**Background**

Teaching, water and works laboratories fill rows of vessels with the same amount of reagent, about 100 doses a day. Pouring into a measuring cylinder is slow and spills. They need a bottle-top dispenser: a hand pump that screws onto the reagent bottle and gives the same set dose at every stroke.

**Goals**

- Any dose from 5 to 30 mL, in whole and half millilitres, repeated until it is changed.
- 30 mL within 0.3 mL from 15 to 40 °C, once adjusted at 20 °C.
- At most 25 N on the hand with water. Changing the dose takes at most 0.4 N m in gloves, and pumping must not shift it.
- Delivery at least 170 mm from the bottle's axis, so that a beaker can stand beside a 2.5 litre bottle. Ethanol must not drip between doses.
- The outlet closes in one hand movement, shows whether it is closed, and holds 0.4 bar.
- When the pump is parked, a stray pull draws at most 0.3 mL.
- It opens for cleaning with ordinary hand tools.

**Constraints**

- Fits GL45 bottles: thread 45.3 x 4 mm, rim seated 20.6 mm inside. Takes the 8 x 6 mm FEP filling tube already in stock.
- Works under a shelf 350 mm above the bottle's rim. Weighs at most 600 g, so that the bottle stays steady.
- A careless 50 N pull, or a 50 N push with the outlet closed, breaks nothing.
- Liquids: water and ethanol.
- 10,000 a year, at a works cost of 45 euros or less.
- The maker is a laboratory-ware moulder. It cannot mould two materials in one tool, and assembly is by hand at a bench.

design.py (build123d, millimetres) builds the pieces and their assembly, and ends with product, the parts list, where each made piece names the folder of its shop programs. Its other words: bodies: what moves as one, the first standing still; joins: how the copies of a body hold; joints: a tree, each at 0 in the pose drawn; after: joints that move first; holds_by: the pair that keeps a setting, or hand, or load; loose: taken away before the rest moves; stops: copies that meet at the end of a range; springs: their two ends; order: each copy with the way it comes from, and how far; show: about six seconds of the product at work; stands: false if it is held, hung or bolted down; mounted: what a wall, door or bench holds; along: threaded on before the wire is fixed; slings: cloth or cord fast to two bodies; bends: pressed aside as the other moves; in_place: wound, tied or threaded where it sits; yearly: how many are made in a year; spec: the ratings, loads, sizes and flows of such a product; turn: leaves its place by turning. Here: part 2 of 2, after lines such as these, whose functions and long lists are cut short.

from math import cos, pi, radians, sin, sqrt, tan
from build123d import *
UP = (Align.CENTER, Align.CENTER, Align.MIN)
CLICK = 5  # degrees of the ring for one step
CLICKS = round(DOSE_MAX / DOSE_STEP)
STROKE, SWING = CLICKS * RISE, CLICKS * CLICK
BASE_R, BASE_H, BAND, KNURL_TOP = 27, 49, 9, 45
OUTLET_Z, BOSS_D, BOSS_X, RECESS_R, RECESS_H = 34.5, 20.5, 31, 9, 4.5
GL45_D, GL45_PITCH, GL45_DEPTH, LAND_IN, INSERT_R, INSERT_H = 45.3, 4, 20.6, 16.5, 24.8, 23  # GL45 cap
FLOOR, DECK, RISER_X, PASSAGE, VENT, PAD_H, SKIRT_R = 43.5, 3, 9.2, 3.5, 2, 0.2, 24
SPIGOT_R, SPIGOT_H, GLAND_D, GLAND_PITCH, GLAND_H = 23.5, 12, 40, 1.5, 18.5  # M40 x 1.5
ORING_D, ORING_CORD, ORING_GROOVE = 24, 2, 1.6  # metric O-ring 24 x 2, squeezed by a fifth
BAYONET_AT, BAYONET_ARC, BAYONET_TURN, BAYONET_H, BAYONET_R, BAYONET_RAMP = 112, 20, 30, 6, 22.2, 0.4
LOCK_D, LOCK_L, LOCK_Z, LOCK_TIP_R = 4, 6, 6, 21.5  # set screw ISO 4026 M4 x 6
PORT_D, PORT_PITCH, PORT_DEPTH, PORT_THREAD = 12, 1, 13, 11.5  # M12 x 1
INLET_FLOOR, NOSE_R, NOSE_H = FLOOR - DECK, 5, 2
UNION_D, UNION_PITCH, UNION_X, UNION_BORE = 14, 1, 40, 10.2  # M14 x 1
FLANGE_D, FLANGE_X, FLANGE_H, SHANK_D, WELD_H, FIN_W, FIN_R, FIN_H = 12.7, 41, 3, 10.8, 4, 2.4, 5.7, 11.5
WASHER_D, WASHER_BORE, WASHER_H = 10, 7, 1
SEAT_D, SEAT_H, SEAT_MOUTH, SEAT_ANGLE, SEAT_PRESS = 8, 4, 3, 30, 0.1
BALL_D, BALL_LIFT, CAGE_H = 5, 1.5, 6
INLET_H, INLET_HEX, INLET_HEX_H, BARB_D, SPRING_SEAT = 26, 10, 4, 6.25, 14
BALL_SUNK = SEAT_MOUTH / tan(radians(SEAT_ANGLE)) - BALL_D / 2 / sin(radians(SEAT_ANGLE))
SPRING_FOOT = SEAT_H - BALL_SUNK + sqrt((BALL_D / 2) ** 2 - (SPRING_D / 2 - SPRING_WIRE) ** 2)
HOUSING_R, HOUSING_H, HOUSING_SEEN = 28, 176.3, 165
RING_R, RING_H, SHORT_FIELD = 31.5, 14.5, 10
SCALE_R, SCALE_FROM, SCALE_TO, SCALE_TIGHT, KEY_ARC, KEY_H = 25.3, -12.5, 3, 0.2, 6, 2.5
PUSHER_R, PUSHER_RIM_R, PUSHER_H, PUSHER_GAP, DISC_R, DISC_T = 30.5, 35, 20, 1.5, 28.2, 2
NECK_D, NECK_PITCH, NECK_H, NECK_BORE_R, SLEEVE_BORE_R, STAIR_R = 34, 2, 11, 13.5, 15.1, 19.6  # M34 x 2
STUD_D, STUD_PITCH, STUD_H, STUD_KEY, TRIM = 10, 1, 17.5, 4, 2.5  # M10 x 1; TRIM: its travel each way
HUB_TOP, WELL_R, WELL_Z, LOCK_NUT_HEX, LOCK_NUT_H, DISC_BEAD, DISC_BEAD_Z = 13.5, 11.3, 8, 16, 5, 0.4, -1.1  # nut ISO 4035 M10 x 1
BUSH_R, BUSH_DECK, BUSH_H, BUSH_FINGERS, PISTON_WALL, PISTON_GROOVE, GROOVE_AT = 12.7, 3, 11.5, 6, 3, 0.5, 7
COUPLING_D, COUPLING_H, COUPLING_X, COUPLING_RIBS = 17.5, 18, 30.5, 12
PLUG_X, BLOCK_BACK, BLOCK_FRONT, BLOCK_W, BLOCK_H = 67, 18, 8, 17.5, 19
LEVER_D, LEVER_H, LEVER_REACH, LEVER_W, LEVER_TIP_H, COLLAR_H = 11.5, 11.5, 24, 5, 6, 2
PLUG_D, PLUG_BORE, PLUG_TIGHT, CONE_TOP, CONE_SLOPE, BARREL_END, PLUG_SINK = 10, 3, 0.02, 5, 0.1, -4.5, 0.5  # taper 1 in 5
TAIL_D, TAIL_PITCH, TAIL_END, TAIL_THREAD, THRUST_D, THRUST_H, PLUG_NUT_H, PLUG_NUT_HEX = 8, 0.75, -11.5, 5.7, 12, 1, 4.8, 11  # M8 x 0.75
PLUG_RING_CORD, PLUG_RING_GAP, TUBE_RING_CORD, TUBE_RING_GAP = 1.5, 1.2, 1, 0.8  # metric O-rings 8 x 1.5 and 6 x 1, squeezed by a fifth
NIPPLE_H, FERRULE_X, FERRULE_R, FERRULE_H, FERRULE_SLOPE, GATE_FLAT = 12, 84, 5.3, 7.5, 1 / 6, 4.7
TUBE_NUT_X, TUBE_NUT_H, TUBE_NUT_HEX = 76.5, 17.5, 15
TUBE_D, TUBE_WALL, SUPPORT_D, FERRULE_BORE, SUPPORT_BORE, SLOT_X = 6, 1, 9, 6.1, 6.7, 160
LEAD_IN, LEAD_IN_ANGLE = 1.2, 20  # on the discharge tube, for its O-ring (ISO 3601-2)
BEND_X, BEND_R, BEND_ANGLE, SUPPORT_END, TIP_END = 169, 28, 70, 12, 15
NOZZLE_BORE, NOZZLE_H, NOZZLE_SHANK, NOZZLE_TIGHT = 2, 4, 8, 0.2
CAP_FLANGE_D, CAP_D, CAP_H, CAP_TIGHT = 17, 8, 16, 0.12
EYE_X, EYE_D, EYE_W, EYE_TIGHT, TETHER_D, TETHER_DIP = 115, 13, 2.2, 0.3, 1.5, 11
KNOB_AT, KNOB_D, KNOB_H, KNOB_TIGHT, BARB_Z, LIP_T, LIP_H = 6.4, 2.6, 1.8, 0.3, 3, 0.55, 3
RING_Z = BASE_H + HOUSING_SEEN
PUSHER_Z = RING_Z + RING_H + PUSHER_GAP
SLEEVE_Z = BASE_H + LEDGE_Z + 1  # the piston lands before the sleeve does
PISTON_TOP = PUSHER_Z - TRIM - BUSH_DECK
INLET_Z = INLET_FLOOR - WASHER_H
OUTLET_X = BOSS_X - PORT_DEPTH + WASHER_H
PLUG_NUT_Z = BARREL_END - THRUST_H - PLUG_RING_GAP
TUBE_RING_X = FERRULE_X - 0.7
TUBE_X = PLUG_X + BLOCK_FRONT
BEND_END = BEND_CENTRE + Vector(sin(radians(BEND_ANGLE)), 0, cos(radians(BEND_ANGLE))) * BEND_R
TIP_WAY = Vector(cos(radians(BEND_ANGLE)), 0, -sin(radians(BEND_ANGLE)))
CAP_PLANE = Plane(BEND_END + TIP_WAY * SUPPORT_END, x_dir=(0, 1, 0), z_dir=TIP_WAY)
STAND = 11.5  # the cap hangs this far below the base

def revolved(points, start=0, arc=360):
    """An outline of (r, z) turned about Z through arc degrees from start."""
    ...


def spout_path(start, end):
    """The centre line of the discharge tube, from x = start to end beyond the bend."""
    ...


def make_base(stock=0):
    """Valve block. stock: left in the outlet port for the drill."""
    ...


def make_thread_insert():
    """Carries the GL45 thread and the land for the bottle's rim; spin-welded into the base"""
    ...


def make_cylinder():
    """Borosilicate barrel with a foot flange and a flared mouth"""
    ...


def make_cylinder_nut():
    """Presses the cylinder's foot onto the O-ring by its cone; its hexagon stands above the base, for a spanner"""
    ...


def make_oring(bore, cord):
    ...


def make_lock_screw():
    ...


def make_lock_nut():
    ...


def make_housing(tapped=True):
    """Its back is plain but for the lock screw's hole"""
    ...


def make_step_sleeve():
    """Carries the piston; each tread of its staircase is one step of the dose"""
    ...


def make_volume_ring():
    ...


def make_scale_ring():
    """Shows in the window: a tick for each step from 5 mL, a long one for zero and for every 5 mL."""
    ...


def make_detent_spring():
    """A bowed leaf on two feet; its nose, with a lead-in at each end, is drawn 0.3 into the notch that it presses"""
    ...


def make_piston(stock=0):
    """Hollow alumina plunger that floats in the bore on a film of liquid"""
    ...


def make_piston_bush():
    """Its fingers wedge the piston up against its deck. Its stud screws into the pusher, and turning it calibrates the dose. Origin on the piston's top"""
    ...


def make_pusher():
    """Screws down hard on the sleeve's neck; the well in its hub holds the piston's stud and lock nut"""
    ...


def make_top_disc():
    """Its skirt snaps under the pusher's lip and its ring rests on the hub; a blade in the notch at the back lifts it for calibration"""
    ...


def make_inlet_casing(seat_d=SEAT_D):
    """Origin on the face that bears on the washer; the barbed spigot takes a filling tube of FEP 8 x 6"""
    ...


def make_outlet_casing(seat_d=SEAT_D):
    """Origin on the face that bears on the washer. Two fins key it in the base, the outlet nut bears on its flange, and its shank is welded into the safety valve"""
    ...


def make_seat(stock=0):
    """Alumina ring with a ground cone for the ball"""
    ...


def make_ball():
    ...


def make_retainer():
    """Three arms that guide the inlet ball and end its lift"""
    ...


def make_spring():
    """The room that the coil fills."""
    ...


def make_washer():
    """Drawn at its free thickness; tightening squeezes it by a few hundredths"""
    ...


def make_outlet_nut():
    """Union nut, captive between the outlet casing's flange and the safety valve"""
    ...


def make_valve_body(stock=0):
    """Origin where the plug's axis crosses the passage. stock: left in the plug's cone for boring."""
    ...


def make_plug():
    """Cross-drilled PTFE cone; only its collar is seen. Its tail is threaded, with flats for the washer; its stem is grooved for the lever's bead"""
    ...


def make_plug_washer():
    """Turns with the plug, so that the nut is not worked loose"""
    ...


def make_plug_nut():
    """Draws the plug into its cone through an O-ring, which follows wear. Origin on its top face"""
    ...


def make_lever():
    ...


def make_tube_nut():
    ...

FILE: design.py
def make_discharge_tube():
    """Its rear end is tapered to pass the O-ring"""
    r = TUBE_D / 2
    with BuildPart() as tube:
        with BuildSketch(Plane.YZ.offset(TUBE_X)):
            Circle(r)
            Circle(r - TUBE_WALL, mode=Mode.SUBTRACT)
        sweep(path=spout_path(TUBE_X, TIP_END))
        end = tube.faces().sort_by(Axis.X)[0]
        chamfer(end.outer_wire().edges(), LEAD_IN * tan(radians(LEAD_IN_ANGLE)), LEAD_IN, reference=end)
    return tube.part


def make_nozzle():
    """Narrows the tip so that the liquid stays in the tube; makers often draw the tube's own end down instead. Origin on that end"""
    neck = TUBE_D / 2 - TUBE_WALL
    band = neck + NOZZLE_TIGHT / 2  # deep in the tube, so that the end under the cap does not swell
    return revolved([(NOZZLE_BORE / 2 + 0.15, -NOZZLE_SHANK), (neck - 0.1, -NOZZLE_SHANK), (band, 1 - NOZZLE_SHANK), (band, 3.5 - NOZZLE_SHANK), (neck, 4.5 - NOZZLE_SHANK),
                     (neck, 0), (TUBE_D / 2 - 0.3, 0), (TUBE_D / 2 - 0.3, 0.5), (NOZZLE_BORE / 2 + 0.8, NOZZLE_H), (NOZZLE_BORE / 2, NOZZLE_H)])


def make_support_sleeve():
    """Stiffens the tube, and is open over the bend; its rear end is the slit ferrule that the tube nut closes on the tube"""
    collar, nose_r = FERRULE_X + FERRULE_H, TUBE_D / 2 + TUBE_RING_GAP + 0.5 * FERRULE_SLOPE
    with BuildPart() as sleeve:
        with BuildSketch(Plane.YZ.offset(SLOT_X)):
            Circle(SUPPORT_D / 2)
            Circle(SUPPORT_BORE / 2, mode=Mode.SUBTRACT)
        sweep(path=spout_path(SLOT_X, SUPPORT_END))
        with BuildPart(mode=Mode.SUBTRACT):  # the opening ends level, so that its core draws along X
            with BuildSketch(Plane.YZ.offset(SLOT_X)):
                Rectangle(2 * SUPPORT_D, SUPPORT_D, align=(Align.CENTER, Align.MIN))
            sweep(path=spout_path(SLOT_X, SUPPORT_END))
            split(bisect_by=Plane.XY.offset(BEND_END.Z))
        add(revolved([(FERRULE_BORE / 2, FERRULE_X), (nose_r, FERRULE_X), (nose_r + 4.5 * FERRULE_SLOPE, FERRULE_X + 4.5), (FERRULE_R, collar - 2), (FERRULE_R, collar),
                      (SUPPORT_D / 2, collar), (SUPPORT_D / 2, SLOT_X), (SUPPORT_BORE / 2, SLOT_X)]).rotate(Axis.Y, 90))
        with Locations((FERRULE_X, 0, 0)):
            Box(5, 2 * SUPPORT_D, 1, align=(Align.MIN, Align.CENTER, Align.CENTER), mode=Mode.SUBTRACT)
        with Locations((FERRULE_X, 0, GATE_FLAT)):  # a flat keeps the gate's vestige clear of the tube nut
            Box(FERRULE_H, SUPPORT_D, 1, align=(Align.MIN, Align.CENTER, Align.MIN), mode=Mode.SUBTRACT)
    return sleeve.part


def make_cap():
    """A bead on a springy lip grips the tube; origin at its mouth. The keyhole in its flange takes the tether's knob and barb"""
    flange, r, socket, bead = CAP_FLANGE_D / 2, CAP_D / 2, TUBE_D / 2 + 0.04, (TUBE_D - CAP_TIGHT) / 2
    with BuildPart() as cap:
        with BuildSketch(Plane.XZ):
            Polygon((socket + 0.05, 0), (SUPPORT_D / 2 + 0.5, 0), (flange - 1.2, -1), (flange, -1), (flange - 0.1, 2.2), (r + 0.1, 4.8), (r, CAP_H - 0.8),
                    (r - 0.8, CAP_H), (0, CAP_H), (0, CAP_H - 1.5), (socket - 0.2, CAP_H - 1.5), (socket, TIP_END - SUPPORT_END + 0.5), (socket, 1.8), (bead, 1.2),
                    (bead, 0.9), align=None)
        revolve(axis=Axis.Z)
        lip = socket + LIP_T
        add(revolved([(lip - 0.05, 0), (lip + 0.75, 0), (lip + 0.65, LIP_H), (lip + 0.05, LIP_H)]), mode=Mode.SUBTRACT)
        with BuildSketch(Plane.XY.offset(-1)):
            with Locations((0, -KNOB_AT)):
                Circle((KNOB_D - KNOB_TIGHT) / 2)
                Rectangle(TETHER_D + 0.1, flange, align=(Align.CENTER, Align.MAX))
        extrude(amount=1 + KNOB_H, mode=Mode.SUBTRACT)
        with Locations((0, -KNOB_AT, BARB_Z + 2)):
            CounterBoreHole(TETHER_D / 2, KNOB_D / 2 + 0.1, 2, BARB_Z + 2 - KNOB_H)
    return cap.part


def make_tether():
    """A cord with an eye round the support sleeve at one end; at the other a knob and a barb hold the cap's flange between them"""
    knob = CAP_PLANE.from_local_coords((0, -KNOB_AT, KNOB_H / 2))
    with BuildPart() as tether:
        with BuildLine() as cord:
            tail = PolarLine(knob, CAP_FLANGE_D / 2 - KNOB_AT, direction=(-cos(radians(TETHER_DIP)), 0, -sin(radians(TETHER_DIP))))
            TangentArc(tail @ 1, (EYE_X, 0, 1 - EYE_D / 2), tangent=tail % 1)
        with BuildSketch(Plane(knob, z_dir=tail % 0)):
            Circle(TETHER_D / 2)
        sweep(path=cord.wire())
        with Locations(Plane(knob, z_dir=TIP_WAY)):
            Cylinder(KNOB_D / 2, KNOB_H)
        add(CAP_PLANE * Pos(0, -KNOB_AT) * revolved([(0, KNOB_H), (TETHER_D / 2, KNOB_H), (TETHER_D / 2, BARB_Z), (KNOB_D / 2, BARB_Z), (KNOB_D / 2, BARB_Z + 0.3),
                                                     (TETHER_D / 2 - 0.2, BARB_Z + 1.2), (0, BARB_Z + 1.2)]))
        with BuildSketch(Plane.XY):
            with Locations((EYE_X, (EYE_D + SUPPORT_D - EYE_TIGHT) / 4)):
                RectangleRounded(EYE_W, (EYE_D - SUPPORT_D + EYE_TIGHT) / 2, 0.6)
        revolve(axis=Axis.X)
        with Locations((EYE_X, 0, EYE_D / 2 - 0.8)):  # pip to push the eye along by
            Cylinder(0.9, 3.5, align=UP)
    return tether.part


if __name__ == "__main__":
    pump = Pos(0, 0, STAND)
    dial = pump * Pos(0, 0, RING_Z)
    spout = pump * Pos(0, 0, OUTLET_Z)
    cock = spout * Pos(PLUG_X, 0, 0)
    inlet = pump * Pos(0, 0, INLET_Z) * Rot(180, 0, 0)
    outlet = spout * Pos(OUTLET_X, 0, 0) * Rot(0, 90, 0)
    inlet_seat = pump * Pos(0, 0, INLET_Z - CAGE_H - SEAT_H)
    washer, seat, ball, leaf = make_washer(), make_seat(), make_ball(), make_detent_spring()
    assembly = Compound(children=[
        pump * make_base(),  # Base-1
        pump * make_thread_insert(),  # Thread insert-1
        pump * Pos(0, 0, FLOOR - ORING_GROOVE / 2) * make_oring(ORING_D, ORING_CORD),  # O-ring-1
        pump * Pos(0, 0, FLOOR) * make_cylinder(),  # Cylinder-1
        pump * Pos(0, 0, FLOOR) * make_cylinder_nut(),  # Cylinder nut-1
        pump * Pos(0, 0, BASE_H) * make_housing(),  # Housing-1
        pump * Pos(-LOCK_TIP_R - LOCK_L, 0, BASE_H + LOCK_Z) * Rot(0, -90, 0) * make_lock_screw(),  # Lock screw-1
        pump * Pos(0, 0, SLEEVE_Z) * make_step_sleeve(),  # Step sleeve-1
        dial * make_volume_ring(),  # Volume ring-1
        dial * make_scale_ring(),  # Scale ring-1
        *[dial * Rot(0, 0, at) * Pos(0, 0, SCALE_TO + 0.1) * leaf for at in (90, 270)],  # Detent spring
        pump * Pos(0, 0, FLOOR + PAD_H) * make_piston(),  # Piston-1
        pump * Pos(0, 0, PISTON_TOP) * make_piston_bush(),  # Piston bush-1
        pump * Pos(0, 0, PUSHER_Z) * make_pusher(),  # Pusher-1
        pump * Pos(0, 0, PUSHER_Z + WELL_Z) * make_lock_nut(),  # Lock nut-1
        pump * Pos(0, 0, PUSHER_Z + PUSHER_H - DISC_T) * make_top_disc(),  # Top disc-1
        inlet * make_inlet_casing(),  # Inlet casing-1
        outlet * make_outlet_casing(),  # Outlet casing-1
        *[place * seat for place in (inlet_seat, outlet)],  # Valve seat
        *[place * Pos(0, 0, SEAT_H - BALL_SUNK) * ball for place in (inlet_seat, outlet)],  # Valve ball
        inlet_seat * Pos(0, 0, SEAT_H) * make_retainer(),  # Ball retainer-1
        outlet * Pos(0, 0, SPRING_FOOT) * make_spring(),  # Outlet spring-1
        *[place * Pos(0, 0, -WASHER_H) * washer for place in (inlet, outlet)],  # Valve washer
        spout * Pos(COUPLING_X, 0, 0) * Rot(0, 90, 0) * make_outlet_nut(),  # Outlet nut-1
        cock * make_valve_body(),  # Safety valve body-1
        cock * make_plug(),  # Plug-1
        cock * Pos(0, 0, BARREL_END - THRUST_H) * make_plug_washer(),  # Plug washer-1
        cock * Pos(0, 0, PLUG_NUT_Z + PLUG_RING_GAP / 2) * make_oring(TAIL_D, PLUG_RING_CORD),  # Plug O-ring-1
        cock * Pos(0, 0, PLUG_NUT_Z) * make_plug_nut(),  # Plug nut-1
        cock * Pos(0, 0, BLOCK_H / 2 + COLLAR_H) * make_lever(),  # Lever-1
        spout * Pos(TUBE_NUT_X, 0, 0) * Rot(0, 90, 0) * make_tube_nut(),  # Tube nut-1
        spout * make_discharge_tube(),  # Discharge tube-1
        spout * Pos(TUBE_RING_X, 0, 0) * Rot(0, 90, 0) * make_oring(TUBE_D, TUBE_RING_CORD),  # Tube O-ring-1
        spout * CAP_PLANE.offset(TIP_END - SUPPORT_END).location * make_nozzle(),  # Nozzle-1
        spout * make_support_sleeve(),  # Support sleeve-1
        spout * make_tether(),  # Tether-1
        spout * CAP_PLANE.location * make_cap(),  # Cap-1
    ])


def made(name, material, finish, *threads, **more):
    return {name: {"folder": name.lower().replace(" ", "_"), "material": material, "finish": finish, **({"threads": list(threads)} if threads else {}), **more}}


def thread(male, d, pitch, start, end):
    """start and end: heights on the piece's axis, or points."""
    start, end = ([0, 0, p] if not isinstance(p, list) else p for p in (start, end))
    return {"male": male, "d": d, "pitch": pitch, "from": start, "to": end}


WHITE, NATURAL, BLUE = "#ececec plastic", "#d8d4cf plastic", "#1787d8 plastic"
AXIS_Z = STAND + OUTLET_Z
X, Z, BACK, DOWN = [1, 0, 0], [0, 0, 1], [-1, 0, 0], [0, 0, -1]
OUTLET_BALL = [OUTLET_X + SEAT_H - BALL_SUNK, 0, AXIS_Z]
CAP_PULL, CAP_SWING = 8, 25
CAP_GRIP = list(CAP_PLANE.from_local_coords((CAP_D / 2, 0, 10)) + Vector(0, 0, AXIS_Z))
LEVER_ACT = {"grip": "Lever-1", "at": [PLUG_X + LEVER_REACH - 4, 0, AXIS_Z + 14], "hold": "Safety valve body-1", "source": "worked",
             "by": [["Plug-1", "Safety valve body-1"], ["Plug washer-1", "Safety valve body-1"], "Plug O-ring-1"]}
PUSHER_ACT = {"grip": "Pusher-1", "hold": "Base-1", "source": "worked"}
TIP = list(BEND_END + TIP_WAY * (TIP_END + NOZZLE_H) + Vector(0, 0, AXIS_Z))
PUMPING = {"volume": SWING, "stroke": 10, "inlet": BALL_LIFT, "outlet": BALL_LIFT}

product = {
    "name": "Bottle-top dispenser 5-30 mL",
    "yearly": 10000,
    "pieces": {
        **made("Base", "PP", NATURAL, thread(False, GLAND_D, GLAND_PITCH, BASE_H + SPIGOT_H, FLOOR),
               thread(False, PORT_D, PORT_PITCH, INLET_FLOOR - PORT_DEPTH, INLET_FLOOR - PORT_DEPTH + PORT_THREAD),
               thread(True, UNION_D, UNION_PITCH, [UNION_X, 0, OUTLET_Z], [BOSS_X - RECESS_H + 1.5, 0, OUTLET_Z])),
        **made("Thread insert", "PP", NATURAL, thread(False, GL45_D, GL45_PITCH, 0, GL45_DEPTH)),
        **made("Cylinder", "borosilicate glass 3.3", "clear"),
        **made("Cylinder nut", "PP", NATURAL, thread(True, GLAND_D, GLAND_PITCH, 1, GLAND_H)),
        **made("Housing", "PP", WHITE, thread(False, LOCK_D, 0.7, [-HOUSING_R, 0, LOCK_Z], [-SKIRT_R, 0, LOCK_Z])),
        **made("Step sleeve", "PPS-GF40", "#cfc8b8 plastic", thread(True, NECK_D, NECK_PITCH, PUSHER_Z - SLEEVE_Z + NECK_H, PUSHER_Z - SLEEVE_Z)),
        **made("Volume ring", "PP", WHITE),
        **made("Scale ring", "PP", "#b4b4b4 plastic"),
        **made("Detent spring", "acetal (POM)", WHITE, flexible=True),
        **made("Piston", "ceramic Al2O3", "ceramic Al2O3"),
        **made("Piston bush", "PP", NATURAL, thread(True, STUD_D, STUD_PITCH, BUSH_DECK + STUD_H, BUSH_DECK)),
        **made("Pusher", "PP", WHITE, thread(False, NECK_D, NECK_PITCH, 0, NECK_H), thread(False, STUD_D, STUD_PITCH, WELL_Z, 0)),
        **made("Top disc", "PP", "#0b5c8c plastic"),
        **made("Inlet casing", "ETFE", NATURAL, thread(True, PORT_D, PORT_PITCH, NOSE_H, PORT_DEPTH + 0.5)),
        **made("Outlet casing", "PP", NATURAL),
        **made("Valve seat", "ceramic Al2O3", "ceramic Al2O3"),
        **made("Ball retainer", "ETFE", NATURAL),
        **made("Outlet spring", "stainless steel 316", "stainless steel"),
        **made("Valve washer", "PTFE", WHITE),
        **made("Outlet nut", "PP", NATURAL, thread(False, UNION_D, UNION_PITCH, 0, FLANGE_X + FLANGE_H - COUPLING_X - 2)),
        **made("Safety valve body", "PP", NATURAL, thread(True, PORT_D, PORT_PITCH, [BLOCK_FRONT + NIPPLE_H, 0, 0], [BLOCK_FRONT, 0, 0])),
        **made("Plug", "PTFE", WHITE, thread(True, TAIL_D, TAIL_PITCH, TAIL_END, TAIL_END + TAIL_THREAD)),
        **made("Plug washer", "acetal (POM)", WHITE),
        **made("Plug nut", "PP", NATURAL, thread(False, TAIL_D, TAIL_PITCH, 0, -PLUG_NUT_H)),
        **made("Lever", "PP", BLUE),
        **made("Tube nut", "PP", "#e2e0de plastic", thread(False, PORT_D, PORT_PITCH, 0, FERRULE_X + FERRULE_H - TUBE_NUT_X - 3.5)),
        **made("Discharge tube", "FEP", "#b8b8c0 plastic"),
        **made("Nozzle", "ETFE", NATURAL),
        **made("Support sleeve", "PP", "clear"),
        **made("Cap", "LDPE", BLUE),
        **made("Tether", "TPE", BLUE, flexible=True),
        "O-ring": {"bought": f"ORING {ORING_D}x{ORING_CORD}", "material": "rubber FKM"},
        "Plug O-ring": {"bought": f"ORING {TAIL_D}x{PLUG_RING_CORD}", "material": "silicone"},
        "Tube O-ring": {"bought": f"ORING {TUBE_D}x{TUBE_RING_CORD}", "material": "rubber FKM"},
        "Lock screw": {"bought": f"ISO4026 M{LOCK_D}x{LOCK_L}", "material": "stainless steel 316"},
        "Lock nut": {"bought": f"ISO4035 M{STUD_D}x{STUD_PITCH}", "material": "stainless steel 316"},
        "Valve ball": {"bought": f"precision glass ball {BALL_D}", "material": "borosilicate glass 3.3", "finish": "clear", "grams": 0.15},
    },
    "bodies": {
        "frame": ["Base-1"],
        "ring": ["Volume ring-1", "Scale ring-1", "Detent spring-1", "Detent spring-2"],
        "plunger": ["Step sleeve-1", "Piston-1", "Piston bush-1", "Pusher-1", "Lock nut-1", "Top disc-1"],
        "plug": ["Plug-1", "Plug washer-1", "Plug O-ring-1", "Plug nut-1", "Lever-1"],
        "inlet ball": ["Valve ball-1"],
        "outlet ball": ["Valve ball-2"],
        "cap": ["Cap-1"],
    },
    "joins": [
        ["Thread insert-1", "Base-1", "weld"], ["Outlet casing-1", "Safety valve body-1", "weld"],
        ["Volume ring-1", "Housing-1", "snap"], ["Scale ring-1", "Volume ring-1", "press"],
        ["Piston bush-1", "Piston-1", "snap"], ["Top disc-1", "Pusher-1", "snap"],
        ["Valve seat-1", "Inlet casing-1", "press"], ["Valve seat-2", "Outlet casing-1", "press"],
        ["Lever-1", "Plug-1", "press"], ["Lever-1", "Plug-1", "snap"],
        ["Discharge tube-1", "Safety valve body-1", "press"], ["Nozzle-1", "Discharge tube-1", "press"],
        ["Tether-1", "Cap-1", "press"], ["Tether-1", "Cap-1", "snap"],
        ["Tether-1", "Support sleeve-1", "press"],  # a stretched eye that can be pushed along the sleeve
    ],
    "joints": [
        {"name": "volume", "type": "hinge", "on": "frame", "moves": "ring", "at": [0, 0, STAND + RING_Z], "axis": DOWN, "range": [0, SWING],
         "holds_by": ["Detent spring-1", "Housing-1"]},
        # The stroke at 30 mL; each click less ends it one tread earlier
        {"name": "stroke", "type": "slide", "on": "frame", "moves": "plunger", "at": [0, 0, STAND + PUSHER_Z], "axis": Z, "range": [0, STROKE],
         "after": {"volume": SWING}, "holds_by": "hand"},
        {"name": "lever", "type": "hinge", "on": "frame", "moves": "plug", "at": [PLUG_X, 0, AXIS_Z], "axis": Z, "range": [0, 90],
         "holds_by": ["Plug-1", "Safety valve body-1"]},
        {"name": "inlet", "type": "slide", "on": "frame", "moves": "inlet ball", "at": [0, 0, STAND + INLET_Z - CAGE_H - BALL_SUNK], "axis": Z,
         "range": [0, BALL_LIFT], "holds_by": "load"},
        # The lift at full flow; no stop but the spring ends it
        {"name": "outlet", "type": "slide", "on": "frame", "moves": "outlet ball", "at": OUTLET_BALL, "axis": X, "range": [0, BALL_LIFT], "holds_by": "load"},
        # Once off, the cap hangs freely on its tether
        {"name": "cap", "type": "turn-slide", "on": "frame", "moves": "cap", "at": [EYE_X, 0, AXIS_Z], "axis": list(TIP_WAY), "about": [0, 1, 0],
         "range": {"slide": [0, CAP_PULL], "turn": [0, CAP_SWING]}, "after": {"cap.slide": CAP_PULL}, "loose": True, "holds_by": ["Cap-1", "Discharge tube-1"]},
    ],
    "slings": [["Tether-1", "frame", "cap"]],
    "stops": [
        {"joint": "volume", "at": 0, "between": ["Volume ring-1", "Housing-1"]}, {"joint": "volume", "at": SWING, "between": ["Volume ring-1", "Housing-1"]},
        {"joint": "stroke", "at": 0, "between": ["Piston-1", "Base-1"]}, {"joint": "stroke", "at": STROKE, "between": ["Step sleeve-1", "Volume ring-1"]},
        {"joint": "lever", "at": 0, "between": ["Lever-1", "Safety valve body-1"]}, {"joint": "lever", "at": 90, "between": ["Lever-1", "Safety valve body-1"]},
        {"joint": "inlet", "at": 0, "between": ["Valve ball-1", "Valve seat-1"]}, {"joint": "inlet", "at": BALL_LIFT, "between": ["Valve ball-1", "Ball retainer-1"]},
        {"joint": "outlet", "at": 0, "between": ["Valve ball-2", "Valve seat-2"]},
    ],
    "bends": [["Detent spring-1", "Housing-1"], ["Detent spring-2", "Housing-1"]],
    "springs": [{"copy": "Outlet spring-1", "from": ["outlet ball", [OUTLET_X + SPRING_FOOT, 0, AXIS_Z]], "to": ["frame", [OUTLET_X + SPRING_SEAT, 0, AXIS_Z]]}],
    "order": [
        {"put": ["Base-1"]},
        {"put": ["Thread insert-1"], "from": DOWN, "travel": 25},
        {"group": "inlet valve", "steps": [
            {"put": ["Inlet casing-1"]},
            *[{"put": [name], "from": Z, "travel": 15} for name in ("Valve seat-1", "Valve ball-1", "Ball retainer-1")]]},
        {"put": ["Valve washer-1"], "from": DOWN, "travel": 45},
        {"put": ["@inlet valve"], "from": DOWN, "travel": 45},
        {"put": ["O-ring-1"], "from": Z, "travel": 20},
        {"put": ["Cylinder-1"], "from": Z, "travel": 20},
        {"put": ["Cylinder nut-1"], "from": Z, "travel": 180},
        {"put": ["Housing-1"], "turn": {"at": [0, 0, 0], "axis": Z, "angle": -BAYONET_TURN}, "from": Z, "travel": 180},
        {"put": ["Lock screw-1"], "from": BACK, "travel": 10},
        {"put": ["Step sleeve-1"], "from": Z, "travel": 120},
        {"group": "dial", "steps": [
            {"put": ["Volume ring-1"]},
            {"put": ["Detent spring-1", "Detent spring-2"], "from": DOWN, "travel": 25},
            {"put": ["Scale ring-1"], "from": DOWN, "travel": 15}]},
        {"put": ["@dial"], "from": Z, "travel": 45},
        {"group": "piston", "steps": [
            {"put": ["Piston-1"]},
            *[{"put": [name], "from": Z, "travel": 25} for name in ("Piston bush-1", "Pusher-1", "Lock nut-1")]]},
        {"put": ["@piston"], "from": Z, "travel": 200},
        {"put": ["Top disc-1"], "from": Z, "travel": 10},
        {"group": "outlet valve", "steps": [
            {"put": ["Outlet casing-1"]},
            *[{"put": [name], "from": X, "travel": 25} for name in ("Outlet nut-1", "Safety valve body-1")],
            *[{"put": [name], "from": BACK, "travel": 18} for name in ("Outlet spring-1", "Valve ball-2", "Valve seat-2")],
            {"put": ["Plug-1"], "from": Z, "travel": 22},
            *[{"put": [name], "from": DOWN, "travel": 8} for name in ("Plug washer-1", "Plug O-ring-1", "Plug nut-1")],
            {"put": ["Lever-1"], "from": Z, "travel": 14}]},
        {"put": ["Valve washer-2"], "from": X, "travel": 25},
        {"put": ["@outlet valve"], "from": X, "travel": 25},
        {"group": "spout", "steps": [
            {"put": ["Support sleeve-1"]},
            {"put": ["Tube nut-1"], "along": "Support sleeve-1"},
            {"put": ["Discharge tube-1"], "along": "Support sleeve-1"},
            {"put": ["Tube O-ring-1"], "from": BACK, "travel": 12},
            {"put": ["Nozzle-1"], "from": list(TIP_WAY), "travel": 10}]},
        {"put": ["@spout"], "from": X, "travel": 15},
        {"put": ["Tether-1"], "in_place": "threaded"},  # its eye goes on over the tip
        {"put": ["Cap-1"], "from": list(TIP_WAY), "travel": 10},
    ],
    "show": [
        {"move": {"cap.slide": CAP_PULL}, "seconds": 0.5},
        {"move": {"cap.turn": CAP_SWING}, "seconds": 0.4},
        {"move": {"volume": SWING}, "seconds": 1.4},
        {"move": {"inlet": BALL_LIFT}, "seconds": 0.1},
        {"move": {"stroke": STROKE}, "seconds": 1.4},
        {"move": {"inlet": 0, "outlet": BALL_LIFT}, "seconds": 0.1},
        {"move": {"stroke": 0}, "seconds": 1.6},
        {"move": {"outlet": 0, "lever": 90}, "seconds": 0.8},
    ],
    "stands": False,
    "mounted": ["Base-1"],  # screwed onto the bottle
    "spec": {
        "mates": [["Thread insert-1", "GL45 cap"]],
        "wetted": ["Base-1", "Cylinder-1", "Piston-1", "O-ring-1", "Inlet casing-1", "Outlet casing-1", "Valve seat-1", "Valve seat-2", "Valve ball-1",
                   "Valve ball-2", "Ball retainer-1", "Outlet spring-1", "Valve washer-1", "Valve washer-2", "Safety valve body-1",
                   "Plug-1", "Discharge tube-1", "Tube O-ring-1", "Nozzle-1", "Cap-1"],
        "meets": ["water", "ethanol"],
        "range_c": [15, 40],
        "bar": 0.5,
        "size": [243, 70, 261],
        "grams": 510,
        "flows": [
            {"of": "water", "bar": 0.5, "in": [0, 0, STAND + INLET_Z - INLET_H + 2], "out": list(Vector(TIP) - TIP_WAY * 2), "bore": NOZZLE_BORE,
             "open": {**PUMPING, "lever": 0}, "shut": {**PUMPING, "lever": 90}},
            {"of": "air", "bar": 0, "in": [1 - BASE_R, 0, AXIS_Z], "out": [1 - SKIRT_R, 0, AXIS_Z], "bore": VENT}],
        "loads": [{"joint": "stroke", "newtons": 50}, {"joint": "volume", "newton_metres": 0.5}, {"joint": "lever", "newton_metres": 0.3},
                  {"in": "Cylinder-1", "bar": 1.5}],
        "acts": [
            {"act": "hose on barb", "mate": "filling tube, FEP 8 x 6", "grip": "Base-1", "at": [0, -BASE_R, STAND + BAND], "by": ["tube stretched over the barb"],
             "curve": [[0, 0], [2, 4], [4, 30], [8.5, 35]], "source": "worked"},
            {"act": "screw cap", "mate": "GL45 neck", "grip": "Base-1", "at": [0, -BASE_R, STAND + 20], "by": ["thread friction", "rim on the seal land"],
             "curve": [[0, 30], [600, 60], [690, 400], [720, 1500]], "source": "worked"},
            {"act": "knob detent", "joint": "volume", "from": 0, "to": SWING, "grip": "Volume ring-1", "at": [0, -RING_R, STAND + RING_Z + 7], "hold": "Housing-1",
             "by": ["Detent spring-1", "Detent spring-2"], "source": "worked",
             "curve": [[k * CLICK + turn, torque] for k in range(CLICKS) for turn, torque in ((0, 120), (1, 200), (2.5, 60), (4, -70))] + [[SWING, 120]]},
            {"act": "pull the cap off", "joint": "cap.slide", "from": 0, "to": CAP_PULL, "grip": "Cap-1", "at": CAP_GRIP, "hold": "Support sleeve-1",
             "by": [["Cap-1", "Discharge tube-1"]], "curve": [[0, 9], [0.5, 7], [1.8, 7], [2.5, 0.5], [CAP_PULL, 0]], "source": "worked"},
            {"act": "open the safety valve", "joint": "lever", "from": 90, "to": 0, **LEVER_ACT, "curve": [[90, 10], [85, 7], [0, 7]]},
            {"act": "lift the pusher to fill", "joint": "stroke", "from": 0, "to": STROKE, **PUSHER_ACT, "at": [0, -PUSHER_R - 2, STAND + PUSHER_Z + 12],
             "by": ["suction", "liquid film"], "curve": [[0, 4], [3, 7], [STROKE - 1, 7], [STROKE, 15]]},
            {"act": "press the pusher to deliver", "joint": "stroke", "from": STROKE, "to": 0, **PUSHER_ACT, "at": [0, 0, STAND + PUSHER_Z + PUSHER_H],
             "by": ["back pressure", "liquid film"], "curve": [[STROKE, 7], [STROKE - 3, 14], [1, 14], [0, 20]]},
            {"act": "shut the safety valve", "joint": "lever", "from": 0, "to": 90, **LEVER_ACT, "curve": [[0, 10], [5, 7], [90, 7]]},
            {"act": "push the cap on", "joint": "cap.slide", "from": CAP_PULL, "to": 0, "grip": "Cap-1", "at": CAP_GRIP, "hold": "Support sleeve-1",
             "by": [["Cap-1", "Discharge tube-1"]], "curve": [[CAP_PULL, 0], [2.5, 0.5], [1.8, 9], [1.3, 7], [0, 7]], "source": "worked"},
        ],
    },
}
